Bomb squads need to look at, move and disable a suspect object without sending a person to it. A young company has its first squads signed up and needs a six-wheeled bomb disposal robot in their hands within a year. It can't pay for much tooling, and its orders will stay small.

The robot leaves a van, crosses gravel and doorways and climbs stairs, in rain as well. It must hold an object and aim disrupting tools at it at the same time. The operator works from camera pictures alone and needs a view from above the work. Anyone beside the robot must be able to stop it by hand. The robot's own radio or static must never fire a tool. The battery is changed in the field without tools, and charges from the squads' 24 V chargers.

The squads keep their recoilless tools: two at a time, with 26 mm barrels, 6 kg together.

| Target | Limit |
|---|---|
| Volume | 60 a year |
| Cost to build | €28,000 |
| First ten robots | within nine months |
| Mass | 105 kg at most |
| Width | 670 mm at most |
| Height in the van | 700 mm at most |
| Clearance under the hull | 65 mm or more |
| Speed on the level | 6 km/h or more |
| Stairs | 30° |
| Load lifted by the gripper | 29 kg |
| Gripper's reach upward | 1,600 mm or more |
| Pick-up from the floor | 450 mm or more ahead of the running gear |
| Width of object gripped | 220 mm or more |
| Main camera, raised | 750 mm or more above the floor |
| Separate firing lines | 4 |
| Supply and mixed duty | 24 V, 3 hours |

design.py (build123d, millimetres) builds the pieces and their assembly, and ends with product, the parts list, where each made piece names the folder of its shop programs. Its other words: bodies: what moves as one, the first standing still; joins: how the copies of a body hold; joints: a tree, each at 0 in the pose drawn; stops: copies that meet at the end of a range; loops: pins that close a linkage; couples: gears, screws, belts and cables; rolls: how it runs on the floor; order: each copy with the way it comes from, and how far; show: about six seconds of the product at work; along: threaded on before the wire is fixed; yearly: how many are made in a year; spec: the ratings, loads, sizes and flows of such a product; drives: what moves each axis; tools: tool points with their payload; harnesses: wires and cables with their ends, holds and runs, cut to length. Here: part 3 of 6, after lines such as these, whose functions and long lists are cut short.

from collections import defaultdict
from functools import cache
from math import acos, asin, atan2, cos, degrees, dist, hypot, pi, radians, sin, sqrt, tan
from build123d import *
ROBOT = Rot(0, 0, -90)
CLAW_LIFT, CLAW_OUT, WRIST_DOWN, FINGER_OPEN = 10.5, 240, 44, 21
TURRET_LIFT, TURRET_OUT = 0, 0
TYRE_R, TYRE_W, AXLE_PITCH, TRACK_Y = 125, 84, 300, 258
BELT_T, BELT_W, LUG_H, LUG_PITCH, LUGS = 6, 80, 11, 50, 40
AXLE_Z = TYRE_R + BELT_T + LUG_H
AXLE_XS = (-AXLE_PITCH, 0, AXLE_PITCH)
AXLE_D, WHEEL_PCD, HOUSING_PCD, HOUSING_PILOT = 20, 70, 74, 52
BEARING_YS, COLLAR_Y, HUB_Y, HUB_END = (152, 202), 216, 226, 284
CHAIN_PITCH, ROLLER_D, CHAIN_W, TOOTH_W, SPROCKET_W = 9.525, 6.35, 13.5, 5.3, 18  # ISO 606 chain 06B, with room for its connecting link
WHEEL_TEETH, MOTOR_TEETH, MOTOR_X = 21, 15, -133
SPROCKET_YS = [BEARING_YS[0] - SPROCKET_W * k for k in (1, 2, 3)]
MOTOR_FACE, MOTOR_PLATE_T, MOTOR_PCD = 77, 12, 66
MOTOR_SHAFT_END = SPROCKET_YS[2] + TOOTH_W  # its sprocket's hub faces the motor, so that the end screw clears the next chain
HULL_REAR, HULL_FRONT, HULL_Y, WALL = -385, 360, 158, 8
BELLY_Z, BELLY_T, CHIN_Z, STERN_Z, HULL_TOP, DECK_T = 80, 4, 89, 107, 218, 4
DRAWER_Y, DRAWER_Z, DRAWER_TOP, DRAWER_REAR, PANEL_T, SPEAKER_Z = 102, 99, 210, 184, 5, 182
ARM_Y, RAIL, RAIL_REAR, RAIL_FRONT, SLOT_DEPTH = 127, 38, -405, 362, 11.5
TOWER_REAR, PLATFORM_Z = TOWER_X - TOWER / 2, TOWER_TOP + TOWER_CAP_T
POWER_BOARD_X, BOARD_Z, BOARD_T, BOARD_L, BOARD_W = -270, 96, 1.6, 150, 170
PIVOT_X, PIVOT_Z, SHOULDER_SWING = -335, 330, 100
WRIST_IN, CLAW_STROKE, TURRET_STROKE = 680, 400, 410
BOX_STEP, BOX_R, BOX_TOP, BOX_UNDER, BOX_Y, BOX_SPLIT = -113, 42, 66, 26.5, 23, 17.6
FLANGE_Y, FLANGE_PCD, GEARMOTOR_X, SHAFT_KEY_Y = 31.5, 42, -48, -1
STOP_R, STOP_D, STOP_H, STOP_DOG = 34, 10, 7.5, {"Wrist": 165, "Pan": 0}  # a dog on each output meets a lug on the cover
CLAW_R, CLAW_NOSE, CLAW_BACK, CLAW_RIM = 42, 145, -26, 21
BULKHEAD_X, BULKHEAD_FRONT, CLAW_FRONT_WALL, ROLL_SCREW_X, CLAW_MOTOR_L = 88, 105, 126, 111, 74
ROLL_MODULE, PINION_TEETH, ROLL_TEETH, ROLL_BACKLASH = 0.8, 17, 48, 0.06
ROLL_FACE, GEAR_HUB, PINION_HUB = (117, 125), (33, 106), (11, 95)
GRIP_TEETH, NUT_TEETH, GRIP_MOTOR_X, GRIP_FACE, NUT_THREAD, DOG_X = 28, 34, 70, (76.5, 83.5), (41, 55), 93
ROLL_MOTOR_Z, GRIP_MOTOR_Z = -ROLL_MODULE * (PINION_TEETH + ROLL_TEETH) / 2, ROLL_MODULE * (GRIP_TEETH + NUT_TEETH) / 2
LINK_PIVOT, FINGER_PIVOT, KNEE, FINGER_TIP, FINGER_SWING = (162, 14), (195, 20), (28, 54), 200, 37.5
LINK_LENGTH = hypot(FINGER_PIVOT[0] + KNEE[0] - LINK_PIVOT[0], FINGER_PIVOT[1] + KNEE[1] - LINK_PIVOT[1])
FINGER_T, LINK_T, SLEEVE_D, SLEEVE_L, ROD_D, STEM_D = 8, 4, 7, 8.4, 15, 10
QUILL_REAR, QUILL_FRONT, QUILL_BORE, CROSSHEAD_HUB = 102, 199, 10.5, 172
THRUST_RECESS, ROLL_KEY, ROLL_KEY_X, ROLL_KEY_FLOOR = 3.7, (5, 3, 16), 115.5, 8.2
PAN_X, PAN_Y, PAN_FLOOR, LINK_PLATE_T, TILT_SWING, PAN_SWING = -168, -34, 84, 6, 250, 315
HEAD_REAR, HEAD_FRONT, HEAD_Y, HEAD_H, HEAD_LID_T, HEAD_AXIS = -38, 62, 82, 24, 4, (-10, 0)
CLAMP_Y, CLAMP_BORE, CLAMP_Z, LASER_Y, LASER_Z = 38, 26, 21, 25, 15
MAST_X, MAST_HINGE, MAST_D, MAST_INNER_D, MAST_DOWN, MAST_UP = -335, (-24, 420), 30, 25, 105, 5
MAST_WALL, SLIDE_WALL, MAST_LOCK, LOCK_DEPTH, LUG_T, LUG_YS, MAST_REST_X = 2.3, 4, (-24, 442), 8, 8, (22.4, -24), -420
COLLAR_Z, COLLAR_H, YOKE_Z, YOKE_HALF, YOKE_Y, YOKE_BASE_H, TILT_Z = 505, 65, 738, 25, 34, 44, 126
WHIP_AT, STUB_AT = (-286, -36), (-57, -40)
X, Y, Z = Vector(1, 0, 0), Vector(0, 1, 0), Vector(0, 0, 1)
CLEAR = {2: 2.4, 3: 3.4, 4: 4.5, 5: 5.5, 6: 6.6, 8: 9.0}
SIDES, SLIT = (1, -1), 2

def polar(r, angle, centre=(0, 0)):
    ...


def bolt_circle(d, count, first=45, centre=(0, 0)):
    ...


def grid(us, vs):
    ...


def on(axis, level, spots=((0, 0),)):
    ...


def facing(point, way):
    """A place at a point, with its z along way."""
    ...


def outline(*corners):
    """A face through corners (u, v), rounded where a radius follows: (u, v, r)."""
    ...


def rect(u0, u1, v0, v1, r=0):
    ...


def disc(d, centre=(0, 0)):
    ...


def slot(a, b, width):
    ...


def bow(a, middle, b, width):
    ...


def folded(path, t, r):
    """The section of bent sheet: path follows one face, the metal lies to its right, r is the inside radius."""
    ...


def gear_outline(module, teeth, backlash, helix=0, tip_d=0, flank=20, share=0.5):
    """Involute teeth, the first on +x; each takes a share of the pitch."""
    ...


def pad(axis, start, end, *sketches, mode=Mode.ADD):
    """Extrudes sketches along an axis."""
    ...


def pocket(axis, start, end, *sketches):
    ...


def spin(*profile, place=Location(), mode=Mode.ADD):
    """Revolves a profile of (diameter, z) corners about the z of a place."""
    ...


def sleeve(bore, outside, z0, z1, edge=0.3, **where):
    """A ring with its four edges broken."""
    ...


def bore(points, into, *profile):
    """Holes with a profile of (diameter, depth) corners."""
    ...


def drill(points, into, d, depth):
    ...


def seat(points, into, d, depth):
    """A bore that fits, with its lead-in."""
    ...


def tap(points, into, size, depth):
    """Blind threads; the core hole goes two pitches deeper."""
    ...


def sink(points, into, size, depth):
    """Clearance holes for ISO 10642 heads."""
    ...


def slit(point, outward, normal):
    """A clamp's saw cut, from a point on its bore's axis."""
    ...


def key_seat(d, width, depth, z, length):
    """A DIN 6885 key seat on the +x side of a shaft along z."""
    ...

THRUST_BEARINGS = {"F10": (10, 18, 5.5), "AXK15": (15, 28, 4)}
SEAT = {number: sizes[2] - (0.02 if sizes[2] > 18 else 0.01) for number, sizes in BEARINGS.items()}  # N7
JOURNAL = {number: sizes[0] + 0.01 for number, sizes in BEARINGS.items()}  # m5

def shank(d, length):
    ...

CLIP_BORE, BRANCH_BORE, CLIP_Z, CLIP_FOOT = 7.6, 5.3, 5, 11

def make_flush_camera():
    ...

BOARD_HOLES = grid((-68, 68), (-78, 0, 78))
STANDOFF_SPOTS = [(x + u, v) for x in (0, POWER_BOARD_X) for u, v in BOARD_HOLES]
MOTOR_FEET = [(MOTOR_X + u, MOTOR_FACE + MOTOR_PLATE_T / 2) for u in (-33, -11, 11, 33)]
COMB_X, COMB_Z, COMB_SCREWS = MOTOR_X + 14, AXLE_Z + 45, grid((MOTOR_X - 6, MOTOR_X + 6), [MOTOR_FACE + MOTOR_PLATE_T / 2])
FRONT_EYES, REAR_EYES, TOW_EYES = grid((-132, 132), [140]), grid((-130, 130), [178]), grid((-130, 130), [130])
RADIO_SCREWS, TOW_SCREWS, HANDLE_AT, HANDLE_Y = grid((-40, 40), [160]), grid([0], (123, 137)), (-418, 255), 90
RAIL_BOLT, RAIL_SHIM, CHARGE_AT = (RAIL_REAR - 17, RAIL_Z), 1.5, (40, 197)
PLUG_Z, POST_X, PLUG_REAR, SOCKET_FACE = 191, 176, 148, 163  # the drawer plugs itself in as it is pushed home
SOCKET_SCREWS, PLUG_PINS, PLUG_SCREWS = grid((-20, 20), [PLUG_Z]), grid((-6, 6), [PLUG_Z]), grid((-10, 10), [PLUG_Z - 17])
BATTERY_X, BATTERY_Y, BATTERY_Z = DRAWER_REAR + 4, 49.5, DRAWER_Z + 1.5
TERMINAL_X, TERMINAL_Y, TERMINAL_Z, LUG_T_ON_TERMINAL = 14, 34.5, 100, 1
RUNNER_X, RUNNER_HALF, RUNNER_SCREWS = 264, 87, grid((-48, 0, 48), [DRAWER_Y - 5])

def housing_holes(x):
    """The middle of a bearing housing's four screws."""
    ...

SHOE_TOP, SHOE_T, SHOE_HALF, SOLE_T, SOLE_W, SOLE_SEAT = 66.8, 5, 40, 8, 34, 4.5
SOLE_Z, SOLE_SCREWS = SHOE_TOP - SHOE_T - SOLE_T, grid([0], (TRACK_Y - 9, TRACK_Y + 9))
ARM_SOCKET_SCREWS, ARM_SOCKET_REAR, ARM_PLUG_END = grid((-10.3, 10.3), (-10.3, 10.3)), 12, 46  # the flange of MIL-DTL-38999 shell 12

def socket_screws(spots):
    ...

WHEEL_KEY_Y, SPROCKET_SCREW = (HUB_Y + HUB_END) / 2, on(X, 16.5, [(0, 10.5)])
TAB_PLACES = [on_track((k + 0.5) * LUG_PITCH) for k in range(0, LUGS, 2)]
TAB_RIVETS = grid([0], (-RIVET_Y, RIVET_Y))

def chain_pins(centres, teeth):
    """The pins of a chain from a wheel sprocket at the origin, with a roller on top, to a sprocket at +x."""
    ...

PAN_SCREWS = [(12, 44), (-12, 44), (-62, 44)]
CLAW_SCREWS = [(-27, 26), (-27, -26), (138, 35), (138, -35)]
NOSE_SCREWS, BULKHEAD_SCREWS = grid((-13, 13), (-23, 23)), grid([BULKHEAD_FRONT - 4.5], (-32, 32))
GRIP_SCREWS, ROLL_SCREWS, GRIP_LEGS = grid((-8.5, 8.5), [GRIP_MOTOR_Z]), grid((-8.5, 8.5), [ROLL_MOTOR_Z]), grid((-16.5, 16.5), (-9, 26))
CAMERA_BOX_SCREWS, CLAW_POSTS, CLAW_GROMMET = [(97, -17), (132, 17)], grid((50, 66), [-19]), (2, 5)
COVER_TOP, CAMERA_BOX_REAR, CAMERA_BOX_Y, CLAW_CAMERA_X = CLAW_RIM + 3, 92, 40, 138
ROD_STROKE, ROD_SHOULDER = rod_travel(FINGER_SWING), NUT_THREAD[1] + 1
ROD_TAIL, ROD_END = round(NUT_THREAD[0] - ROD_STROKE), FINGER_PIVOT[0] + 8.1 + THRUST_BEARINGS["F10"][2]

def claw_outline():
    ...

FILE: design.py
def make_claw_cover():
    with BuildPart() as cover:
        pad(Y, CLAW_RIM, COVER_TOP, claw_outline())
        pad(Y, COVER_TOP, COVER_TOP + 3, slot((0, 0), (18, 0), 60))
        drill(on(Y, CLAW_RIM, CLAW_SCREWS), Y, CLEAR[3], 3)
        drill(on(Y, CLAW_RIM, BULKHEAD_SCREWS), Y, CLEAR[4], 3)
        sink(on(Y, CLAW_RIM, CAMERA_BOX_SCREWS), Y, 3, 3)
        drill(on(Y, CLAW_RIM, CLAW_POSTS), Y, 6, 3)
        drill(on(Y, CLAW_RIM, [CLAW_GROMMET]), Y, 8, 6)
    return cover.part


def make_camera_box():
    hood = CLAW_CAMERA_X + 12
    with BuildPart() as box:
        pad(Y, COVER_TOP, 56, rect(CAMERA_BOX_REAR, hood, -22, 22, 2))
        pocket(Y, COVER_TOP, 53, rect(CAMERA_BOX_REAR + 5, CLAW_CAMERA_X - 6, -13, 13, 4.5))
        pocket(X, CLAW_CAMERA_X, hood, rect(COVER_TOP + 2.5, 53.5, -19, 19, 5.5))
        drill(on(X, CLAW_CAMERA_X, [(CAMERA_BOX_Y, 0)]), -X, 16, 6)
        drill(on(X, CAMERA_BOX_REAR, [(CAMERA_BOX_Y, 0)]), X, 14.5, 5)
        tap(on(Y, COVER_TOP, CAMERA_BOX_SCREWS), Y, 3, 7)
    return box.part


def make_claw_camera():
    with BuildPart() as camera:
        add(make_flush_camera())
        pad(Z, CAMERA_BOX_REAR - 2 - CLAW_CAMERA_X, -22, disc(14))
    return camera.part


def make_nose_plate():
    with BuildPart() as plate:
        pad(X, CLAW_NOSE, CLAW_NOSE + 3, rect(-21, 21, -36, 36, 8))
        drill(on(X, CLAW_NOSE), X, 28, 3)
        drill(on(X, CLAW_NOSE, NOSE_SCREWS), X, CLEAR[4], 3)
    return plate.part


def make_claw_bulkhead():
    """Carries both drives and the spindle's rear bearing; housing and cover share the grip's thrust.
    A recess centres the thrust bearing's cage and both its washers by their rims, wherever the push rod stands."""
    thick, rear = BULKHEAD_FRONT - BULKHEAD_X, BULKHEAD_X - THRUST_RECESS
    with BuildPart() as plate:
        pad(X, BULKHEAD_X, BULKHEAD_FRONT, rect(-CLAW_RIM, CLAW_RIM, -38.5, 38.5, 1))
        pad(X, rear, BULKHEAD_X, outline((-CLAW_RIM, -12.5), (CLAW_RIM, -12.5), (CLAW_RIM, 38.5, 1), (-CLAW_RIM, 38.5, 1)))
        pocket(X, rear, BULKHEAD_X, disc(THRUST_BEARINGS["AXK15"][1] + 0.2), rect(-9, 9, -13, 0))  # AXK 1528 bearing
        bore(on(X, BULKHEAD_FRONT), -X, (33, 0), (SEAT[6804], 0.5), (SEAT[6804], 7), (28, 7), (28, 7.5), (ROD_D + 0.5, 7.5), (ROD_D + 0.5, thick))  # 6804 bearing
        bore(on(X, BULKHEAD_FRONT, [(0, ROLL_MOTOR_Z)]), -X, (11.6, 0), (11.6, thick - 4), (10, thick - 4), (10, thick))
        drill(on(X, BULKHEAD_FRONT, ROLL_SCREWS), -X, CLEAR[3], thick)
        tap(on(X, rear, GRIP_LEGS), X, 3, 12)
        drill(on(Y, CLAW_RIM, [(DOG_X, 0)]), -Y, 5, 14)
        for s in SIDES:
            tap(on(Y, s * CLAW_RIM, BULKHEAD_SCREWS), Y * -s, 4, 8.2)
    return plate.part


def make_claw_motor():
    with BuildPart() as motor:
        spin((6.1, 2), (9.95, 2), (9.95, 0), (22, 0), (22, -CLAW_MOTOR_L), (0, -CLAW_MOTOR_L), (0, -8), (6.1, -8))
        drill(on(Z, 0, grid((-8.5, 8.5), [0])), -Z, 3, 6)
    return motor.part


def make_claw_motor_shaft(length):
    with BuildPart() as shaft:
        pad(Z, -8, length, disc(6))
        pocket(Z, 6, length, rect(2.5, 4, -3, 3))
    return shaft.part


def spur_teeth(teeth, face, blank):
    pad(Z, *face, disc(ROLL_MODULE * (teeth + 2)) if blank else gear_outline(ROLL_MODULE, teeth, ROLL_BACKLASH))


def flatted_bore(start, end):
    drill(on(Z, start), Z, 5, end - start)
    pocket(Z, start, end, (disc(6.05) & rect(-4, 2.525, -4, 4)).face())


def make_roll_pinion(blank=False):
    """Its journal runs in the housing's nose, which takes four fifths of the teeth's side force off the motor."""
    (d, start), end = PINION_HUB, CLAW_FRONT_WALL + 5
    with BuildPart() as pinion:
        spur_teeth(PINION_TEETH, ROLL_FACE, blank)
        spin((0, start), (d, start), (d, end - 4), (JOURNAL[6700], end - 4), (JOURNAL[6700], end - 0.5), (9, end), (0, end))
        if not blank:
            flatted_bore(start, end)
    return pinion.part


def make_roll_gear(blank=False):
    (d, start), (width, high, _) = GEAR_HUB, ROLL_KEY
    with BuildPart() as gear:  # its set screw bears on the key
        spur_teeth(ROLL_TEETH, ROLL_FACE, blank)
        pad(Z, start, ROLL_FACE[0], disc(d))
        if not blank:
            drill(on(Z, start), Z, 20, ROLL_FACE[1] - start)
            pocket(Z, start - 1, ROLL_FACE[1] + 1, rect(0, ROLL_KEY_FLOOR + high + 0.1, -width / 2, width / 2))
            drill(on(X, d / 2, [(0, ROLL_SCREW_X)]), -X, 4, 6)
    return gear.part


def make_roll_spindle():
    """A low DIN 6885-3 key takes the gear's torque: 10 N m press the seat's flank with 70 MPa."""
    with BuildPart() as spindle:
        spin((ROD_D, 98), (19, 98), (19.98, 98.5), (19.98, CLAW_NOSE - 7.5), (JOURNAL[6804], CLAW_NOSE - 7), (JOURNAL[6804], CLAW_NOSE),
             (23.6, CLAW_NOSE), (23.6, 149), (43, 149), (43, 167), (37, 170), (ROD_D, 170))
        pocket(Z, 154, 170, rect(FINGER_T / 2, 28, -31, 31, 8.5), rect(-28, -FINGER_T / 2, -31, 31, 8.5))
        key_seat(20, ROLL_KEY[0], 10 - ROLL_KEY_FLOOR, ROLL_KEY_X, ROLL_KEY[2])
        drill(on(X, FINGER_T / 2, grid((-LINK_PIVOT[1], LINK_PIVOT[1]), LINK_PIVOT[:1])), -X, SLEEVE_D, FINGER_T)
    return spindle.part


def make_roll_spacer():
    with BuildPart() as spacer:
        sleeve(20.1, 23.8, ROLL_FACE[1], CLAW_NOSE - 7)
    return spacer.part


def make_grip_plate():
    face, feet = GRIP_MOTOR_X + 6, BULKHEAD_X - THRUST_RECESS
    with BuildPart() as plate:
        pad(X, GRIP_MOTOR_X, face, rect(-20.5, CLAW_RIM, -14, 38.5, 1))
        pad(X, face, feet, *[disc(7, leg) for leg in GRIP_LEGS])
        seat(on(X, face), -X, 20, 6)
        drill(on(X, face, [(0, GRIP_MOTOR_Z)]), -X, 10, 6)
        sink(on(X, face, GRIP_SCREWS), -X, 3, 6)
        drill(on(X, feet, GRIP_LEGS), -X, CLEAR[3], feet - GRIP_MOTOR_X)
    return plate.part


def make_grip_pinion(blank=False):
    with BuildPart() as pinion:
        spur_teeth(GRIP_TEETH, GRIP_FACE, blank)
        if not blank:
            flatted_bore(*GRIP_FACE)
    return pinion.part


def make_grip_nut(blank=False):
    """It turns between the grip plate and a needle thrust bearing, and draws the push rod in. Its M8 thread locks itself."""
    (start, end), rear, front = NUT_THREAD, GRIP_MOTOR_X + 6.1, BULKHEAD_X - THRUST_BEARINGS["AXK15"][2]
    with BuildPart() as nut:
        spur_teeth(NUT_TEETH, GRIP_FACE, blank)
        spin((0, start), (19, start), (19.94, start + 0.5), (19.94, rear), (24.5, rear), (24.5, front), (0, front))
        if not blank:
            bore(on(Z, front), -Z, (ROD_D + 0.1, 0), (ROD_D + 0.1, front - end), (8, front - end), (8, front - start))
    return nut.part


def make_push_rod():
    """A dog in its keyway keeps it from turning and ends its stroke. Its stem passes clear through the quill, and carries only the grip's pull."""
    d, stem, shoulder, end = ROD_D - 0.06, STEM_D - 0.06, QUILL_REAR - 0.1, ROD_END
    with BuildPart() as rod:
        spin((0, ROD_TAIL), (6.8, ROD_TAIL), (8, ROD_TAIL + 0.6), (8, ROD_SHOULDER - 2), (6.4, ROD_SHOULDER - 2), (6.4, ROD_SHOULDER), (d - 2, ROD_SHOULDER),
             (d, ROD_SHOULDER + 1), (d, shoulder - 0.5), (d - 1, shoulder), (stem, shoulder, 0.4), (stem, end - 0.3), (stem - 0.6, end), (0, end))
        key_seat(d, 3.6, 2.6, DOG_X - ROD_STROKE / 2, ROD_STROKE + 3.6)
        tap(on(Z, end), -Z, 6, 12)
    return rod.part

def make_crosshead_quill():
    """Slides in the spindle and rolls with it, so that a load across the claw turns on the spindle's ball bearings alone: 0.2 N m of drag under 29 kg.
    That load bends it with 230 MPa, and presses the spindle's bore with 6 MPa and the crosshead's with 29."""
    d, tight = ROD_D - 0.06, ROD_D + 0.04
    with BuildPart() as quill:
        spin((QUILL_BORE + 0.6, QUILL_REAR), (d - 1, QUILL_REAR), (d, QUILL_REAR + 0.5), (d, CROSSHEAD_HUB - 1), (tight, CROSSHEAD_HUB), (tight, QUILL_FRONT - 0.5),
             (tight - 1, QUILL_FRONT), (QUILL_BORE + 0.6, QUILL_FRONT), (QUILL_BORE, QUILL_FRONT - 0.3), (QUILL_BORE, QUILL_REAR + 0.3))
    return quill.part


def make_crosshead():
    x, z = FINGER_PIVOT
    half, floor = SLEEVE_L / 2 + LINK_T, QUILL_FRONT - CROSSHEAD_HUB
    arm = [(CROSSHEAD_HUB, 10, 0), (x - 8, 10, 4.2), (x - 8, z + 8, 8), (x + 8, z + 8, 8)]
    with BuildPart() as head:
        pad(Y, -half, half, outline(*arm, *[(u, -v, r) for u, v, r in arm[::-1]]))
        pad(Y, -12, 12, rect(CROSSHEAD_HUB, x + 8, -10, 10))
        for s in SIDES:
            pocket(Z, *sorted((s * 10, s * (z + 8))), rect(x - 17, x + 12, -SLEEVE_L / 2, SLEEVE_L / 2, 3.2))
        bore(on(X, CROSSHEAD_HUB), X, (ROD_D + 1, 0), (ROD_D, 0.5), (ROD_D, floor), (STEM_D, floor), (STEM_D, x + 8 - CROSSHEAD_HUB))
        drill(on(Y, -half, grid([x], (-z, z))), Y, 4.1, 2 * half)
    return head.part


TIP_SCREWS, TIP_HEEL, TIP_FACE, PAD_REAR = [(139, -3.5), (139, 7.5)], 132, 1 - FINGER_PIVOT[1], 148


def make_finger():
    """Drawn from its pivot, as it stands when the claw is shut."""
    half = FINGER_T / 2
    with BuildPart() as finger:
        pad(Y, -half, half, outline((-9.5, -8.5, 8), (6, -8.5, 8), (22, 27, 34), (72, 29, 55), (128, -9, 20), (145, -9, 3), (145, 13, 3), (136, 14, 10),
                                    (82, 54, 110), (23, 66, 10), (-6, 30, 50)))
        pocket(Y, -half, half, bow((56, 44), (92, 30), (124, 9), 6), slot((6, 18), (10, 28), 8), outline((19, 31, 2), (44, 34, 2), (42, 45, 2), (22, 43, 2)))
        drill(on(Y, -half, [(0, 0), KNEE]), Y, SLEEVE_D, FINGER_T)
        drill(on(Y, -half, TIP_SCREWS), Y, CLEAR[4], FINGER_T)
        drill(on(Y, -half, [(73, 30), (89, 22.5), (105, 12.5), (82, 43.5), (99, 34.5), (115, 24)]), Y, 2.5, FINGER_T)
    return finger.part


def make_finger_link():
    rise, middle = 12, LINK_LENGTH / 2
    radius = (middle ** 2 + rise ** 2) / (2 * rise)
    with BuildPart() as link:
        pad(Y, -LINK_T / 2, LINK_T / 2, bow((0, 0), (middle, rise), (LINK_LENGTH, 0), 13))
        pocket(Y, -LINK_T / 2, LINK_T / 2, *[bow(*[polar(radius, 90 + s * a, (middle, rise - radius)) for a in (4, 13, 22)], 5) for s in SIDES])
        drill(on(Y, -LINK_T / 2, [(0, 0), (LINK_LENGTH, 0)]), Y, 4.1, LINK_T)
    return link.part


def make_pivot_sleeve():
    with BuildPart() as bush:
        sleeve(4.1, SLEEVE_D - 0.06, -SLEEVE_L / 2, SLEEVE_L / 2, 0.2)
    return bush.part


def make_finger_tip():
    """The square heels of the shut tips make a hook: a hanging handle of 29 kg pulls the rod with 500 N and can't wedge them apart."""
    with BuildPart() as tip:
        pad(Y, -10, 10, outline((TIP_HEEL, TIP_FACE, 1), (FINGER_TIP, TIP_FACE), (FINGER_TIP, -5, 2), (165, -1, 40), (145, 15, 6), (TIP_HEEL, 15, 4)))
        pocket(Y, -10, 10, *[disc(6.4, (x, TIP_FACE - 1.5)) for x in range(PAD_REAR + 12, FINGER_TIP, 7)])  # teeth
        pocket(Z, -9.5, 15, rect(120, 149, -FINGER_T / 2 - 0.1, FINGER_T / 2 + 0.1, 3.2))
        pocket(Z, TIP_FACE, TIP_FACE + 2, rect(PAD_REAR, FINGER_TIP + 8, -6.1, 6.1, 4.2))
        drill(on(Y, 10, TIP_SCREWS), -Y, CLEAR[4], 10)
        drill(on(Y, -10, TIP_SCREWS), Y, 4, 10)
        drill(on(Y, 10, [(158, -7), (175, -9), (191, -10.5)]), -Y, 5.2, 20)
    return tip.part


def make_grip_pad():
    with BuildPart() as rubber:
        pad(Z, TIP_FACE - 1, TIP_FACE + 2, rect(PAD_REAR + 0.2, FINGER_TIP, -6, 6, 4.2))
    return rubber.part


# ================================================================ turret
JUNCTION_REAR, JUNCTION_FRONT, JUNCTION_Y = -141, -96, 92
JUNCTION_SCREWS, JUNCTION_SOCKETS, JUNCTION_TOP, JUNCTION_GLAND = grid([-118], (2, 63)), [(70, 16), (70, 49)], 67, (-125, 60)
HEAD_SCREWS, LASER_LEADS = grid((-33, 57), (-77, 77)), [(11, s * CLAMP_Y + t * LASER_Y) for s in SIDES for t in SIDES]
CLAMP_SCREWS, SIGHT_SCREWS, KNOB_AT = grid((-28, -10), [-11]), grid([39], (-14, 14)), (-19, 21)
HEAD_POSTS, HEAD_LAMP_Y, HEAD_FACE_Z = (-20, -7, 7, 20), 63, 13


def make_turret_link():
    """Drawn from the tilt axis."""
    with BuildPart() as link:
        pad(X, PAN_X - 22, 40, folded([(FLANGE_Y, -40), (FLANGE_Y, PAN_FLOOR - LINK_PLATE_T), (4, PAN_FLOOR - LINK_PLATE_T)], LINK_PLATE_T, 9))
        pad(Y, -2, FLANGE_Y + LINK_PLATE_T, outline((PAN_X - 20, 90), (PAN_X - 20, 54, 8), (-142, 38, 10), (-142, -6, 8), (-70, -6, 30), (-20, -38, 38), (38, -38, 38),
                                                    (38, 38, 38), (PAN_X + 73, 38, 14), (PAN_X + 73, 90)), mode=Mode.INTERSECT)
        drill(on(Y, FLANGE_Y), Y, 25.2, LINK_PLATE_T)
        sink(on(Y, FLANGE_Y + LINK_PLATE_T, bolt_circle(FLANGE_PCD, 4)), -Y, 6, LINK_PLATE_T)
        sink(on(Y, FLANGE_Y, JUNCTION_SCREWS), Y, 3, LINK_PLATE_T)
        drill(on(Y, FLANGE_Y, [polar(STOP_R, STOP_DOG["Wrist"])]), Y, 6, LINK_PLATE_T)
        drill(on(Z, PAN_FLOOR, [(PAN_X - x, PAN_Y + z) for x, z in PAN_SCREWS]), -Z, CLEAR[5], LINK_PLATE_T)
    return link.part


def make_junction_box():
    face = FLANGE_Y + LINK_PLATE_T
    with BuildPart() as box:
        pad(Y, face, JUNCTION_Y, rect(JUNCTION_REAR, JUNCTION_FRONT, -2, JUNCTION_TOP, 3))
        pocket(Y, face, JUNCTION_Y - 3, rect(JUNCTION_REAR + 3, JUNCTION_FRONT - 8, 6, JUNCTION_TOP - 8, 6.5))
        drill(on(X, JUNCTION_FRONT, JUNCTION_SOCKETS), -X, 17, ARM_SOCKET_REAR + 1)
        tap(on(X, JUNCTION_FRONT, socket_screws(JUNCTION_SOCKETS)), -X, 3, 5)
        drill(on(Z, JUNCTION_TOP, [JUNCTION_GLAND]), -Z, 12, 8)
        tap(on(Y, face, JUNCTION_SCREWS), Y, 3, 8)
    return box.part


def make_turret_head():
    """Drawn from its underside, looking along +x."""
    with BuildPart() as head:
        pad(Z, 0, HEAD_H, rect(HEAD_REAR, HEAD_FRONT, -HEAD_Y, HEAD_Y, 5))
        pocket(Z, 4.5, HEAD_H, rect(HEAD_REAR + 4, HEAD_FRONT - 5, 10 - HEAD_Y, HEAD_Y - 10, 5.5))
        drill(on(Z, 0, [HEAD_AXIS]), Z, 25, 4.5)
        sink(on(Z, 4.5, bolt_circle(FLANGE_PCD, 4, centre=HEAD_AXIS)), -Z, 6, 4.5)
        drill(on(Z, 0, [polar(STOP_R, STOP_DOG["Pan"], HEAD_AXIS)]), Z, 6, 4.5)
        tap(on(Z, HEAD_H, HEAD_SCREWS), -Z, 4, 10)
        drill(on(X, HEAD_FRONT, grid((-CLAMP_Y, CLAMP_Y), [HEAD_FACE_Z])), -X, 16, 5)
        drill(on(X, HEAD_FRONT, grid(HEAD_POSTS, [HEAD_FACE_Z])), -X, 6, 5)
        drill(on(X, HEAD_FRONT, grid((-HEAD_LAMP_Y, HEAD_LAMP_Y), [HEAD_FACE_Z])), -X, 5, 5)
    return head.part


def make_turret_lid():
    with BuildPart() as lid:
        pad(Z, HEAD_H, HEAD_H + HEAD_LID_T, rect(HEAD_REAR, HEAD_FRONT, -HEAD_Y, HEAD_Y, 5))
        drill(on(Z, HEAD_H, HEAD_SCREWS), Z, CLEAR[4], HEAD_LID_T)
        drill(on(Z, HEAD_H, [(x, s * (CLAMP_Y + y)) for s in SIDES for x, y in CLAMP_SCREWS + SIGHT_SCREWS]), Z, CLEAR[4], HEAD_LID_T)
        drill(on(Z, HEAD_H, LASER_LEADS), Z, 8, HEAD_LID_T)
    return lid.part


def make_tool_clamp():
    """Drawn from the lid, under its bore."""
    with BuildPart() as clamp:
        pad(X, -36, -2, outline((-19, 0), (28, 0), (28, 34, 3), (12.5, 34, 6.5), (6.5, 39, 8), (-19, 39, 14)))
        drill(on(X, -36, [(0, CLAMP_Z)]), X, CLAMP_BORE, 34)
        slit(Vector(-19, 0, CLAMP_Z), Y, -Z)
        drill(on(Z, 34, [KNOB_AT]), -Z, CLEAR[6], 34 - CLAMP_Z)
        drill(on(Z, 0, [KNOB_AT]), Z, 6, CLAMP_Z)
        tap(on(Z, 0, CLAMP_SCREWS), Z, 4, 7.2)
    return clamp.part


def make_clamp_knob():
    with BuildPart() as knob:
        spin(*shank(6, 25), (6, 0), (12, 0), (12, 22), (0, 22))
        pad(Y, -6, 6, outline((-8, 18), (8, 18), (22, 24, 3), (22, 33, 3), (-22, 33, 3), (-22, 24, 3)))
    return knob.part


def make_sight_mount():
    with BuildPart() as mount:
        pad(X, 24, 53, outline((-37.5, 0), (37.5, 0), (37.5, 28, 10), (18, 28, 6.5), (11, 39, 12), (-11, 39, 12), (-18, 28, 6.5), (-37.5, 28, 10)))
        drill(on(X, 24, [(0, CLAMP_Z)]), X, CLAMP_BORE + 1, 30)
        drill(on(X, 24, grid((-LASER_Y, LASER_Y), [LASER_Z])), X, 17, 30)
        tap(on(Z, 0, SIGHT_SCREWS), Z, 4, 7.2)
        for s in SIDES:
            drill(on(Y, s * 37.5, [(39, LASER_Z)]), Y * -s, 4, 5)
    return mount.part


def make_laser():
    with BuildPart() as laser:
        spin((0, 24), (16.9, 24), (16.9, 53), (20, 53), (20, 100), (17, 104), (17, 114), (22, 122), (22, 148), (9, 148), (9, 145), (0, 145))
    return laser.part


# ================================================================ mast, drawn from its axis
MAST_FLOOR, MAST_SPLIT, MAST_TOP, DISC_SPRING_H = PLATFORM_Z + 10, COLLAR_Z + 40, YOKE_Z - 12, 1.45
GUIDE_SCREW_Z, MAST_KNOB, STUB_SCREWS = MAST_SPLIT - 7, (-31, MAST_SPLIT + 10), grid([0], (-18.5, 18.5))
CAP_SCREWS_Z, CASE_PCD, OUTPUT_PCD = (MAST_TOP - 10, MAST_TOP - 36), 35, 17
YOKE_SCREWS, YOKE_COVER_SCREWS, YOKE_LID_SCREWS, YOKE_WIRE_Z = grid((-12, 12), [13]), [(17, 52), (-17, 88)], grid([0], (3 - YOKE_Y, YOKE_Y - 3)), 32
YOKE_OUT, YOKE_TIE_Z, MAST_LEAD_D, MAST_GRIP_Z = YOKE_Y + 18, 72, 6.4, MAST_TOP - 22
YOKE_FACE, YOKE_LID_T = YOKE_OUT + 3, 6
CAMERA_REAR, CAMERA_FRONT, CAMERA_HALF, CAMERA_RIM, CAMERA_FLOOR, LENS_Y = -52, 62, 37, YOKE_Y - 4, 6 - YOKE_Y, -3
CAMERA_SCREWS, ZOOM_SCREWS = grid((CAMERA_REAR + 5, CAMERA_FRONT - 5), (5 - CAMERA_HALF, CAMERA_HALF - 5)), grid((-30, 32), [0])
MAST_LAMPS, VISOR_SCREWS, ZOOM_REAR = grid([LENS_Y], (-31, 31)), grid([50], (-22, 14)), -34


def mast_lug(hinge_d, *locks):
    x, z = MAST_LOCK
    with BuildPart() as lug:
        pad(Y, -LUG_T / 2, LUG_T / 2, outline((x - 31, PLATFORM_Z), (x + 30, PLATFORM_Z), (x + 9, z + 10, 10), (x - 7, z + 10, 9), (x - 31, z - 15, 9)))
        drill(on(Y, -LUG_T / 2, [MAST_HINGE]), Y, hinge_d, LUG_T)
        for spot in locks:
            drill(on(Y, -LUG_T / 2, [spot]), Y, 8, LUG_T)
    return lug.part


def make_mast_lug():
    """The hinge screw's head turns in it. The lock knob has a hole for the standing mast and one for the folded."""
    return mast_lug(13.3, MAST_LOCK, polar(dist(MAST_LOCK, MAST_HINGE), 180, MAST_HINGE))


def make_friction_lug():
    return mast_lug(8.3)


def make_friction_washer():
    with BuildPart() as washer:  # pressed with 1.9 kN it holds 6 N m, more than the level mast's weight asks
        spin((8.4, 0), (23, 0), (23, 2), (8.4, 2))
    return washer.part


def make_disc_spring():
    with BuildPart() as spring:  # DIN 2093, drawn as tightened
        spin((8.2, DISC_SPRING_H - 1.25), (23, 0), (23, 1.25), (8.2, DISC_SPRING_H))
    return spring.part


def make_mast_foot():
    x, z = MAST_HINGE
    r, top = z - PLATFORM_Z - 1, MAST_LOCK[1] + 9  # folded, its back stays off the cap
    with BuildPart() as foot:
        pad(Y, -18, 18, outline((x - r, PLATFORM_Z, r), (20, PLATFORM_Z), (20, top, 2), (x - r, top, 8)))
        bore(on(Z, top), -Z, (MAST_D + 1.1, 0), (MAST_D + 0.1, 0.5), (MAST_D + 0.1, top - MAST_FLOOR), (26, top - MAST_FLOOR), (26, top - PLATFORM_Z))  # no ledge under the slide can nip the lead
        drill(on(Y, -18, [MAST_HINGE]), Y, 8.1, 36)
        drill(on(Y, 18, [MAST_LOCK]), -Y, 8.5, LOCK_DEPTH)  # the lock knob's tip stands in it and presses on its floor
    return foot.part


def make_mast_tube():
    with BuildPart() as tube:
        spin((MAST_D, MAST_FLOOR), (MAST_D, MAST_SPLIT), (MAST_D - 2 * MAST_WALL, MAST_SPLIT), (MAST_D - 2 * MAST_WALL, MAST_FLOOR))
        drill(on(X, MAST_D / 2, [(0, GUIDE_SCREW_Z)]), -X, 4.2, 4)
    return tube.part


def make_mast_collar():
    with BuildPart() as collar:
        pad(Z, COLLAR_Z, COLLAR_Z + COLLAR_H, outline((22, -22, 22), (22, 22, 22), (-14, 22, 14), (-21, 10, 8.5), (-38, 10, 3), (-38, -10, 3), (-21, -10, 8.5), (-14, -22, 14)))
        bore(on(Z, COLLAR_Z), Z, (MAST_D + 0.1, 0), (MAST_D + 0.1, MAST_SPLIT - COLLAR_Z), (MAST_INNER_D + 0.05, MAST_SPLIT - COLLAR_Z), (MAST_INNER_D + 0.05, COLLAR_H))
        slit(Z * MAST_SPLIT, -X, -Y)
        drill(on(Y, 10, [MAST_KNOB]), -Y, CLEAR[6], 10)
        drill(on(Y, -10, [MAST_KNOB]), Y, 6, 10)
        drill(on(X, 22, [(0, GUIDE_SCREW_Z)]), -X, 4, 8)
        tap(on(Z, COLLAR_Z, STUB_SCREWS), Z, 3, 8)
    return collar.part


def make_star_knob(d):
    with BuildPart() as knob:
        spin(*shank(d, 20), (d, 0), (10, 0), (10, 5), (14, 12), (34, 15), (34, 25, 3), (0, 26))
        pocket(Z, 12, 26, *[disc(12, spot) for spot in bolt_circle(38, 5)])
    return knob.part


def make_mast_slide():
    foot = MAST_FLOOR + MAST_DOWN
    with BuildPart() as tube:
        spin((MAST_INNER_D, foot), (MAST_INNER_D, MAST_TOP), (MAST_INNER_D - 2 * SLIDE_WALL, MAST_TOP), (MAST_INNER_D - 2 * SLIDE_WALL, foot))
        pocket(X, 9.8, 13, slot((0, GUIDE_SCREW_Z - MAST_UP), (0, GUIDE_SCREW_Z + MAST_DOWN), 4.2))  # keeps it from turning and from coming out
        drill(on(X, MAST_INNER_D / 2, grid([0], CAP_SCREWS_Z)), -X, 4, 4)
    return tube.part


def make_cable_grip():
    with BuildPart() as bush:  # drawn free; the slide's bore squeezes it onto the conduit, whose pull it keeps off the slip ring
        sleeve(MAST_LEAD_D, MAST_INNER_D - 2 * SLIDE_WALL + 0.8, MAST_GRIP_Z - 6, MAST_GRIP_Z + 6, 0.6)
    return bush.part


def make_mast_cap():
    with BuildPart() as cap:
        spin((26, MAST_TOP - 48), (31, MAST_TOP - 48), (33, MAST_TOP - 47), (33, YOKE_Z - 3), (31, YOKE_Z - 2), (9, YOKE_Z - 2), (9, YOKE_Z - 7),
             (23.4, YOKE_Z - 7), (23.4, MAST_TOP), (25.1, MAST_TOP), (25.1, MAST_TOP - 47.5))
        drill(on(Z, YOKE_Z - 2, bolt_circle(OUTPUT_PCD, 3, 0)), -Z, CLEAR[3], 5)
        drill(on(X, 16.5, grid([0], CAP_SCREWS_Z)), -X, CLEAR[4], 6)
    return cap.part


def make_antenna_arm():
    with BuildPart() as plate:
        pad(Z, COLLAR_Z - 4, COLLAR_Z, disc(46), slot((0, 0), STUB_AT, 26))
        drill(on(Z, COLLAR_Z), -Z, MAST_D + 0.4, 4)
        drill(on(Z, COLLAR_Z, STUB_SCREWS), -Z, CLEAR[3], 4)
        drill(on(Z, COLLAR_Z, [STUB_AT]), -Z, 12, 4)
    return plate.part


def make_stub_antenna():
    with BuildPart() as antenna:
        spin((0, -9), (12, -9), (12, 0), (29, 0), (27, 56, 3), (0, 56))
    return antenna.part


def make_flat_motor():
    with BuildPart() as case:
        spin((16, 0), (42, 0), (42, 12), (16, 12))
        drill(on(Z, 0, bolt_circle(CASE_PCD, 3, 90)), Z, 3, 7)
    return case.part


def make_flat_motor_hub():
    with BuildPart() as hub:
        spin((8, -5), (24, -5), (24, -0.1), (15.9, -0.1), (15.9, 11.8), (8, 11.8))
        drill(on(Z, -5, bolt_circle(OUTPUT_PCD, 3, 0)), Z, 3, 4.5)
    return hub.part


def make_slip_ring():
    with BuildPart() as case:
        spin((8.1, 0), (24, 0), (24, 1.5), (12.4, 1.5), (12.4, 13), (0, 13), (0, 10), (8.1, 10))
    return case.part


def make_slip_ring_rotor():
    with BuildPart() as rotor:
        pad(Z, -8, 10, disc(7.95))
    return rotor.part


def make_yoke_base():
    with BuildPart() as base:
        pad(Z, 0, YOKE_BASE_H, rect(-YOKE_HALF, YOKE_HALF, -YOKE_Y, YOKE_Y))
        pocket(Z, 3, YOKE_BASE_H, rect(-22, 22, 6 - YOKE_Y, YOKE_Y - 6, 7))
        drill(on(Z, 0), Z, 25, 3)
        sink(on(Z, 0, bolt_circle(CASE_PCD, 3, 90)), Z, 3, 3)
        tap(on(Z, YOKE_BASE_H, YOKE_LID_SCREWS), -Z, 3, 5)
        for s in SIDES:
            drill(on(Y, s * YOKE_Y, YOKE_SCREWS), Y * -s, 4, 6)
            drill(on(Y, s * YOKE_Y, [(0, YOKE_WIRE_Z)]), Y * -s, 8, 6)
    return base.part


def make_yoke_lid():
    top, r = YOKE_BASE_H + YOKE_LID_T, YOKE_LID_T - 0.5
    with BuildPart() as lid:
        pad(Y, 0.2 - YOKE_Y, YOKE_Y - 0.2, outline((-YOKE_HALF, YOKE_BASE_H), (YOKE_HALF, YOKE_BASE_H), (YOKE_HALF, top, r), (-YOKE_HALF, top, r)))
        drill(on(Z, top, YOKE_LID_SCREWS), -Z, CLEAR[3], YOKE_LID_T)
    return lid.part


def yoke_outline():
    return outline((-YOKE_HALF, 0), (YOKE_HALF, 0), (YOKE_HALF, TILT_Z + YOKE_HALF, YOKE_HALF), (-YOKE_HALF, TILT_Z + YOKE_HALF, YOKE_HALF))


def make_yoke_cheek():
    with BuildPart() as cheek:
        pad(Y, YOKE_Y, YOKE_OUT, yoke_outline())
        pocket(Y, YOKE_Y + 3, YOKE_OUT, disc(43, (0, TILT_Z)), rect(-11, 11, 20, TILT_Z), rect(-20, 20, 5, 42, 5.5))
        drill(on(Y, YOKE_Y, [(0, TILT_Z)]), Y, 25, 3)
        drill(on(Y, YOKE_Y, [(0, YOKE_WIRE_Z)]), Y, 8, 3)
        sink(on(Y, YOKE_Y, bolt_circle(CASE_PCD, 3, 90, (0, TILT_Z))), Y, 3, 3)
        drill(on(Y, YOKE_Y, YOKE_SCREWS), Y, CLEAR[4], 3)
        tap(on(Y, YOKE_OUT, YOKE_COVER_SCREWS), -Y, 3, 8)
    return cheek.part


def make_yoke_cover():
    with BuildPart() as cover:
        pad(Y, YOKE_OUT, YOKE_FACE, yoke_outline())
        pad(Y, YOKE_FACE, YOKE_FACE + 3, disc(36, (0, TILT_Z)))
        drill(on(Y, YOKE_OUT, YOKE_COVER_SCREWS), Y, CLEAR[3], YOKE_FACE - YOKE_OUT)
    return cover.part


def make_tilt_trunnion():
    with BuildPart() as bush:  # its flange is shut in between cheek and camera
        spin((10, CAMERA_RIM), (15, CAMERA_RIM), (15.9, CAMERA_RIM + 0.5), (15.9, YOKE_Y - 0.8), (28, YOKE_Y - 0.8), (28, YOKE_Y), (25.08, YOKE_Y),
             (25.08, YOKE_Y + 4.5), (24, YOKE_Y + 5), (10, YOKE_Y + 5))
    return bush.part


def camera_outline():
    return rect(CAMERA_REAR, CAMERA_FRONT, -CAMERA_HALF, CAMERA_HALF, 2)


def make_camera_housing():
    with BuildPart() as housing:
        pad(Y, 2 - YOKE_Y, CAMERA_RIM, camera_outline())
        pocket(Y, CAMERA_FLOOR, CAMERA_RIM, rect(CAMERA_REAR + 3, CAMERA_FRONT - 4, 3 - CAMERA_HALF, CAMERA_HALF - 3, 15))
        sink(on(Y, CAMERA_FLOOR, bolt_circle(OUTPUT_PCD, 3, 0)), -Y, 3, 4)
        sink(on(Y, 2 - YOKE_Y, ZOOM_SCREWS), Y, 3, 4)
        bore(on(X, CAMERA_FRONT, [(LENS_Y, 0)]), -X, (42.2, 0), (42.2, 2), (38, 2), (38, 5))
        drill(on(X, CAMERA_FRONT, MAST_LAMPS), -X, 5, 16)
        drill(on(Z, CAMERA_HALF, VISOR_SCREWS), -Z, 3, 7)
        tap(on(Y, CAMERA_RIM, CAMERA_SCREWS), -Y, 3, 7)
    return housing.part


def make_camera_visor():
    with BuildPart() as visor:
        pad(Z, CAMERA_HALF, CAMERA_HALF + 1.5, rect(CAMERA_FRONT - 24, CAMERA_FRONT + 12, 2 - YOKE_Y, CAMERA_RIM, 3))
        drill(on(Z, CAMERA_HALF, VISOR_SCREWS), Z, CLEAR[3], 1.5)
    return visor.part


def make_camera_lid():
    with BuildPart() as lid:
        pad(Y, CAMERA_RIM, CAMERA_RIM + 3, camera_outline())
        drill(on(Y, CAMERA_RIM), Y, 16, 3)
        sink(on(Y, CAMERA_RIM + 3, CAMERA_SCREWS), -Y, 3, 3)
    return lid.part


def make_zoom_camera():
    with BuildPart() as camera:
        pad(X, ZOOM_REAR, ZOOM_REAR + 78, rect(CAMERA_FLOOR, CAMERA_FLOOR + 50, -57.5 / 2, 57.5 / 2, 2))
        spin((0, 78), (38, 78), (38, 88), (33, 88), (31, 86), (0, 87), place=facing((ZOOM_REAR, LENS_Y, 0), X))
        drill(on(Y, CAMERA_FLOOR, ZOOM_SCREWS), Y, 3, 6)
    return camera.part


def make_window():
    with BuildPart() as glass:
        pad(Z, -2, 0, disc(42))
    return glass.part


# ================================================================ putting it together
# Each thread without a lock nut takes medium threadlocker, which also seals it; knobs stay dry.
# Posts, switches, sockets, glands, cameras and antennas sit in tapped holes; their own O-rings and back nuts are left off
# Deck, hood, bearing housings and the covers of all boxes lie metal on metal, on non-setting flange sealant
PLACES, BODIES = defaultdict(list), defaultdict(list, hull=[])
JOINS, JOINTS, STOPS, LOOPS, COUPLES, DRIVES, GROUPS = [], [], [], [], [], [], []
KNOWN = {}  # the copies that the wiring refers to, by their job
HERE = HULL = Location()


def at(frame, *point):
    return [round(v, 3) for v in (ROBOT * frame * Pos(*point)).position]


def way(frame, direction):
    return [round(v, 6) for v in (ROBOT * frame * Pos(direction.normalized())).position - (ROBOT * frame).position]


def join(kind, base, *others):
    JOINS.extend([other, base, kind] for other in others)


def joint(name, kind, parent, frame, axis, **more):
    """Each joint moves the body of its own name."""
    JOINTS.append({"name": name, "type": kind, "on": parent, "moves": name, "at": at(frame, 0, 0, 0), "axis": way(frame, axis), **more})


def drive(name, motor, output, rated, peak, speed, brake=False):  # only the drive motors have brakes; worms and lead screws lock themselves
    DRIVES.append({"joint": name, "by": [motor, output], "rated": rated, "peak": peak, "speed": speed, "brake": brake})
    KNOWN[name] = motor


class Bench:
    """A sub-assembly. It notes each copy's place and body, and the steps in their order."""

    def __init__(self, name, body="hull", frame=HULL):
        self.name, self.body, self.frame, self.steps = name, body, frame, []

    def to(self, body, frame=None):
        self.body, self.frame = body, frame or self.frame

    def copy(self, piece, place=HERE, body=None):
        PLACES[piece].append(ROBOT * self.frame * place)
        BODIES[body or self.body].append(name := f"{piece}-{len(PLACES[piece])}")
        return name

    def step(self, names, side, travel, **how):
        if isinstance(side, list):
            how["path"] = [[round(v * move.length, 3) for v in way(self.frame, move)] for move in side]
        elif side:
            how.update({"from": way(self.frame, side), "travel": travel})
        self.steps.append({"put": names, **how})
        return names

    def put(self, piece, place=HERE, side=Z, travel=40, body=None, **how):
        return self.step([self.copy(piece, place, body)], side, travel, **how)[0]

    def each(self, piece, points, out, travel=30, body=None, then=None):
        """Like pieces at several points, with their z outward."""
        return self.step([self.copy(piece, facing(point, out), body) for point in points], [out * travel, then] if then else out, travel)

    def screw(self, kind, size, length, points, out, then=None):
        return self.each(f"{kind} screw M{size}x{length}", points, out, length + 1, then=then)

    def unit(self, fixed, moving, place, body, side, travel=40, turn=HERE):
        return self.step([self.copy(fixed, place), self.copy(moving, place * turn, body)], side, travel)

    def bearing(self, number, place, housing, body, side, travel=20):
        outer, inner = self.unit(f"Bearing {number} outer", f"Bearing {number} inner", place, body, side, travel)
        join("press", housing, outer)
        return inner

    def thrust_bearing(self, number, place, body, side):
        """The washer, at the far end, goes with the other body."""
        return self.unit(f"Thrust race {number}", f"Thrust washer {number}", place, body, side)

    def sockets(self, x, spots, out):
        names = self.each("Arm socket", on(X, x, spots), out)
        self.screw("Button", 3, 6, on(X, x + 2 * out.X, socket_screws(spots)), out)
        return names

    def plug(self, socket, point, out):
        name, = self.each("Arm plug", [point], out, 12)
        KNOWN[socket] = name
        return name

    def clip(self, job, point, out, foot, piece="Cable clip"):
        """A cable clip, by the place of its screw and the way from its loop to its foot."""
        KNOWN[job] = self.put(piece, Plane(Vector(point) - foot * CLIP_FOOT, x_dir=foot.cross(out), z_dir=out).location, out, 12)
        self.screw("Button", 3, 6, [Vector(point) + out * 3], out)

    def fit(self, group, side=Z, travel=60, **how):
        GROUPS.append({"group": group.name, "steps": group.steps})
        self.step(["@" + group.name], side, travel, **how)


def along_y(y, turn=0):
    return facing((0, y, 0), Y) * Rot(0, 0, turn)


def along_x(x, turn=0):
    return facing((x, 0, 0), X) * Rot(0, 0, turn)


def aimed(start, end):
    """A frame at start in the side view, with x toward end."""
    return Pos(start[0], 0, start[1]) * Rot(0, -degrees(atan2(end[1] - start[1], end[0] - start[0])), 0)


DRIVE_SIDES = {"left": HULL, "right": Rot(0, 0, 180)}
ARMS = {"claw": (-1, CLAW_LIFT, CLAW_OUT, CLAW_STROKE), "turret": (1, TURRET_LIFT, TURRET_OUT, TURRET_STROKE)}
SHOULDER = {arm: Pos(PIVOT_X, side * ARM_Y, PIVOT_Z) for arm, (side, *_) in ARMS.items()}
BOOM = {arm: SHOULDER[arm] * Rot(0, -ARMS[arm][1], 0) for arm in ARMS}
WRIST = {arm: BOOM[arm] * Pos(WRIST_IN + ARMS[arm][2], 0, 0) for arm in ARMS}
CLAW = WRIST["claw"] * Rot(0, WRIST_DOWN, 0) * Pos(0, FLANGE_Y - CLAW_BACK, 0)
PAN_BOX = WRIST["turret"] * Plane((PAN_X, PAN_Y, PAN_FLOOR + BOX_Y), x_dir=-X, z_dir=Y).location
TURRET = WRIST["turret"] * Pos(PAN_X, PAN_Y, PAN_FLOOR + BOX_Y + FLANGE_Y) * Rot(0, 0, 180) * Pos(-HEAD_AXIS[0], 0, 0)
TERMINALS = Pos(BATTERY_X + TERMINAL_X, 0, BATTERY_Z + TERMINAL_Z)
MAST = Pos(MAST_X, 0, 0)
YOKE = MAST * Pos(0, 0, YOKE_Z)
CAMERA = YOKE * Pos(0, 0, TILT_Z)
LIFTS = {}
# the motor, its N m rated and at its bridge's current limit, and its turns a minute
WORM_MOTORS = {"wrist pitch": ("Wrist", 7.6, 10.6, 32.5), "turret tilt": ("Tilt", 3.2, 5.3, 79), "turret rotation": ("Pan", 1.28, 2.45, 79)}
WORM_EFFICIENCY = 0.43  # ground steel on bronze in synthetic worm grease, friction 0.1; at 0.14 the wrist still lifts its load level


def build_hull(main):
    hull = Bench("hull weldment")  # TIG welded tight all round, ground flush under deck and drawer, then drilled and tapped in one jig
    belly = hull.put("Belly")
    join("weld", belly, hull.put("Socket post"), hull.put("Heat block"), *hull.each("Standoff", on(Z, 0, STANDOFF_SPOTS), Z))
    sides = [hull.put("Hull side", Pos(0, s * (HULL_Y - WALL / 2), 0), Y * s) for s in SIDES]
    front, rear = hull.put("Front bulkhead", side=X), hull.put("Rear bulkhead", side=-X)
    for side, frame in zip(sides, DRIVE_SIDES.values()):
        join("weld", side, belly, front, rear)
        for s in SIDES:
            skid, shoe = (hull.put(piece, frame * Pos(s * AXLE_PITCH / 2, 0, 0), -Z, 80) for piece in ("Skid", "Skid shoe"))
            join("weld", skid, side, shoe)
    join("weld", front, *hull.each("Thread cap", on(X, HULL_FRONT - WALL, FRONT_EYES), -X))
    join("weld", rear, *hull.each("Thread cap", on(X, HULL_REAR + WALL, REAR_EYES), X))
    join("weld", rear, hull.put("Tow bar", side=-X), *[hull.put("Tail lug", Pos(0, 9 * s, 0), -X) for s in SIDES])
    main.fit(hull, None)
    for frame in DRIVE_SIDES.values():
        for s in SIDES:
            main.to("hull", frame * Pos(s * AXLE_PITCH / 2, 0, 0))
            main.put("Skid sole", side=-Z)
            main.screw("Button", 4, 10, on(Z, SOLE_Z + SOLE_SEAT, SOLE_SCREWS), -Z)
    main.to("hull", HULL)
    main.screw("Button", 4, 22, on(X, HULL_REAR - 15, TOW_SCREWS), -X)
    for x, eyes, out in ((HULL_FRONT + PANEL_T, FRONT_EYES, X), (HULL_REAR - PANEL_T, REAR_EYES, -X)):
        main.each("Thread insert", on(X, x, eyes), out)
        main.each("Eye bolt", on(X, x, eyes), out)


def wheel_name(side, x):
    return f"{side} {'middle' if x == 0 else 'front' if (x > 0) == (side == 'left') else 'rear'} wheel"


def axle_frame(side, x):
    """The keys of the end axles lie opposite the middle one's, as the chains fall."""
    return DRIVE_SIDES[side] * Pos(x, 0, AXLE_Z) * along_y(0, 90 if x else -90)


def build_axle(main, side, x):
    name, frame = wheel_name(side, x), axle_frame(side, x)
    unit = Bench(name + " axle", "hull", frame)
    housing = unit.put("Bearing housing")
    rings = [unit.bearing(6204, Pos(0, 0, BEARING_YS[1]), housing, name, Z, 30)]
    join("press", housing, unit.put("Lip seal", Pos(0, 0, COLLAR_Y + 1)))
    unit.put("Axle spacer", side=-Z, travel=60, body=name)
    rings.append(unit.bearing(6204, Pos(0, 0, BEARING_YS[0]), housing, name, -Z))
    unit.to(name)
    KNOWN[unit.name] = shaft = unit.put("End axle" if x else "Middle axle", travel=130)
    key = unit.put("Key 6x6x28" if x else "Key 6x6x45", Pos(AXLE_D / 2 - 3.5, 0, BEARING_YS[0] - SPROCKET_W * (1 if x else 1.5)), X, 10)
    join("press", shaft, key, *rings)
    main.to("hull", frame)
    main.fit(unit, Z, 60)
    main.to("hull", DRIVE_SIDES[side])
    main.each("Housing screw", on(Y, HULL_Y + 7, bolt_circle(HOUSING_PCD, 4, centre=housing_holes(x))), Y, 17)  # they clamp with 4.8 kN against the chain's 1.8
    joint(name, "hinge", "hull", Pos((frame * Pos(0, 0, BEARING_YS[1])).position), Y)


def fit_sprocket(bench, piece, y, turn=HERE):
    """It slides on hub first."""
    unit, frame = Bench(f"{bench.body} sprocket at {y:.0f}", bench.body, bench.frame * Pos(0, 0, y) * turn), bench.frame
    sprocket = unit.put(piece)
    unit.screw("Set", 4, 4, SPROCKET_SCREW, X)
    bench.to(bench.body, unit.frame)
    bench.fit(unit, -Z, 55)
    bench.to(bench.body, frame)
    return sprocket

def build_drive(main, side):
    frame, middle, sprockets = DRIVE_SIDES[side], wheel_name(side, 0), {}
    for x in AXLE_XS:
        build_axle(main, side, x)
    for x, planes in ((AXLE_PITCH, [0]), (-AXLE_PITCH, [1]), (0, [0, 1, 2])):
        main.to(wheel_name(side, x), axle_frame(side, x))
        for k, y in enumerate(SPROCKET_YS[:2 if x else 3]):
            sprockets[x, k] = fit_sprocket(main, "Wheel sprocket", y) if k in planes else main.put("Sprocket spacer", Pos(0, 0, y), -Z, 45)
        main.screw("Washer", 8, 16, on(Z, y), -Z)
    motor = Bench(side + " motor", "hull", frame)
    shaft = Pos(MOTOR_X, 0, AXLE_Z) * along_y(0)
    u, v = max(chain_pins(-MOTOR_X, MOTOR_TEETH))
    phase = Rot(0, 0, degrees(atan2(v, u + MOTOR_X)) - 180)
    motor.put("Motor plate")
    case, output = motor.unit("Drive motor", "Drive shaft", shaft * Pos(0, 0, MOTOR_FACE), motor.name, -Y, 50, phase)
    motor.screw("Button", 6, 20, on(Y, MOTOR_FACE + MOTOR_PLATE_T, bolt_circle(MOTOR_PCD, 4, centre=(MOTOR_X, AXLE_Z))), Y)
    motor.put("Tie comb")
    motor.screw("Button", 4, 10, on(Z, COMB_Z, COMB_SCREWS), Z)
    motor.to(motor.name, frame * shaft * phase)
    pinion = fit_sprocket(motor, "Motor sprocket", MOTOR_SHAFT_END, Rot(180, 0, 0))
    motor.screw("Washer", 8, 16, on(Z, MOTOR_SHAFT_END), Z)
    main.to("hull", frame)
    main.fit(motor, Z, 150)
    main.screw("Washer", 6, 16, on(Z, BELLY_Z, MOTOR_FEET), -Z)  # the washers cover the slots, on sealant
    joint(motor.name, "hinge", "hull", Pos((frame * shaft * Pos(0, 0, MOTOR_FACE)).position), Y)
    drive(middle, case, output, 25, 57, 960, brake=True)  # 1.26 N m at 22 A x 16 x 21/15 x 0.88; the peak is at 50 A
    runs = [("Wheel chain", 0, wheel_name(side, AXLE_PITCH), sprockets[AXLE_PITCH, 0]),
            ("Wheel chain", 180, wheel_name(side, -AXLE_PITCH), sprockets[-AXLE_PITCH, 1]), ("Motor chain", 180, motor.name, pinion)]
    for k, (piece, turn, follower, sprocket) in enumerate(runs):
        chain = main.put(piece, Pos(0, SPROCKET_YS[k] + TOOTH_W / 2, AXLE_Z) * Rot(0, 0, turn), None, in_place="wound")
        COUPLES.append({"follows": follower, "drive": middle, "between": [sprocket, sprockets[0, k]], "belt": chain})


def build_wheels(main, side):
    for x in AXLE_XS:
        main.to(wheel_name(side, x), axle_frame(side, x))
        join("press", KNOWN[main.body + " axle"], main.put("Key 6x6x36", Pos(AXLE_D / 2 - 3.5, 0, WHEEL_KEY_Y), X, 10))
        wheel = Bench(main.body, main.body, main.frame)
        wheel.put("Hub")
        _, KNOWN[main.body] = wheel.unit("Rim", "Tyre", Pos(0, 0, TRACK_Y), main.body, Z, 90)
        wheel.each("Wheel bolt", on(Z, TRACK_Y + 2, bolt_circle(WHEEL_PCD, 4)), Z)
        main.fit(wheel, Z, 90)
        main.screw("Washer", 8, 16, on(Z, HUB_END), Z)
    centre = DRIVE_SIDES[side] * Pos(0, TRACK_Y, AXLE_Z)
    track = Bench(side + " track", "hull", centre)
    ply = track.put("Track ply")
    belt = track.put("Track", side=Y, travel=BELT_W)
    join("overmould", ply, belt)
    for place in TAB_PLACES:
        track.to("hull", centre * place)
        tab = track.put("Guide tab", side=-Z, travel=10)
        for rivet in track.each("Rivet", on(Z, BELT_T, TAB_RIVETS), Z):
            JOINS.extend([rivet, held, "stake"] for held in (tab, belt))
    main.to("hull", centre)
    main.fit(track, [Z * -7.5, Y * 110])  # pulled over the flat tyres, where it hangs clear of the soles; they are then inflated


def build_electronics(main):
    for turn in (0, 180):
        main.to("hull", Pos(RUNNER_X, 0, 0) * Rot(0, 0, turn))
        main.put("Drawer runner", travel=140)
        main.screw("Button", 5, 16, on(Z, BELLY_Z, RUNNER_SCREWS), -Z)
    main.to("hull", HULL)
    main.put("Drawer plug")
    main.screw("Button", 4, 10, on(X, POST_X + 4, PLUG_SCREWS), X)
    join("glue", "Heat block-1", main.put("Gap pad", travel=140))
    KNOWN["radio"] = main.put("Radio", Pos(HULL_REAR + WALL, 0, 0), Z, 120)
    main.screw("Button", 4, 16, on(X, HULL_REAR, RADIO_SCREWS), -X)
    main.each("Charge socket", on(X, HULL_REAR, [CHARGE_AT]), -X)
    for board, x in (("Power board", POWER_BOARD_X), ("Control board", 0)):
        main.put(board, Pos(x, 0, BOARD_Z), Z, 140)
        main.screw("Button", 4, 8, on(Z, BOARD_Z + BOARD_T, [(x + u, v) for u, v in BOARD_HOLES]), Z)
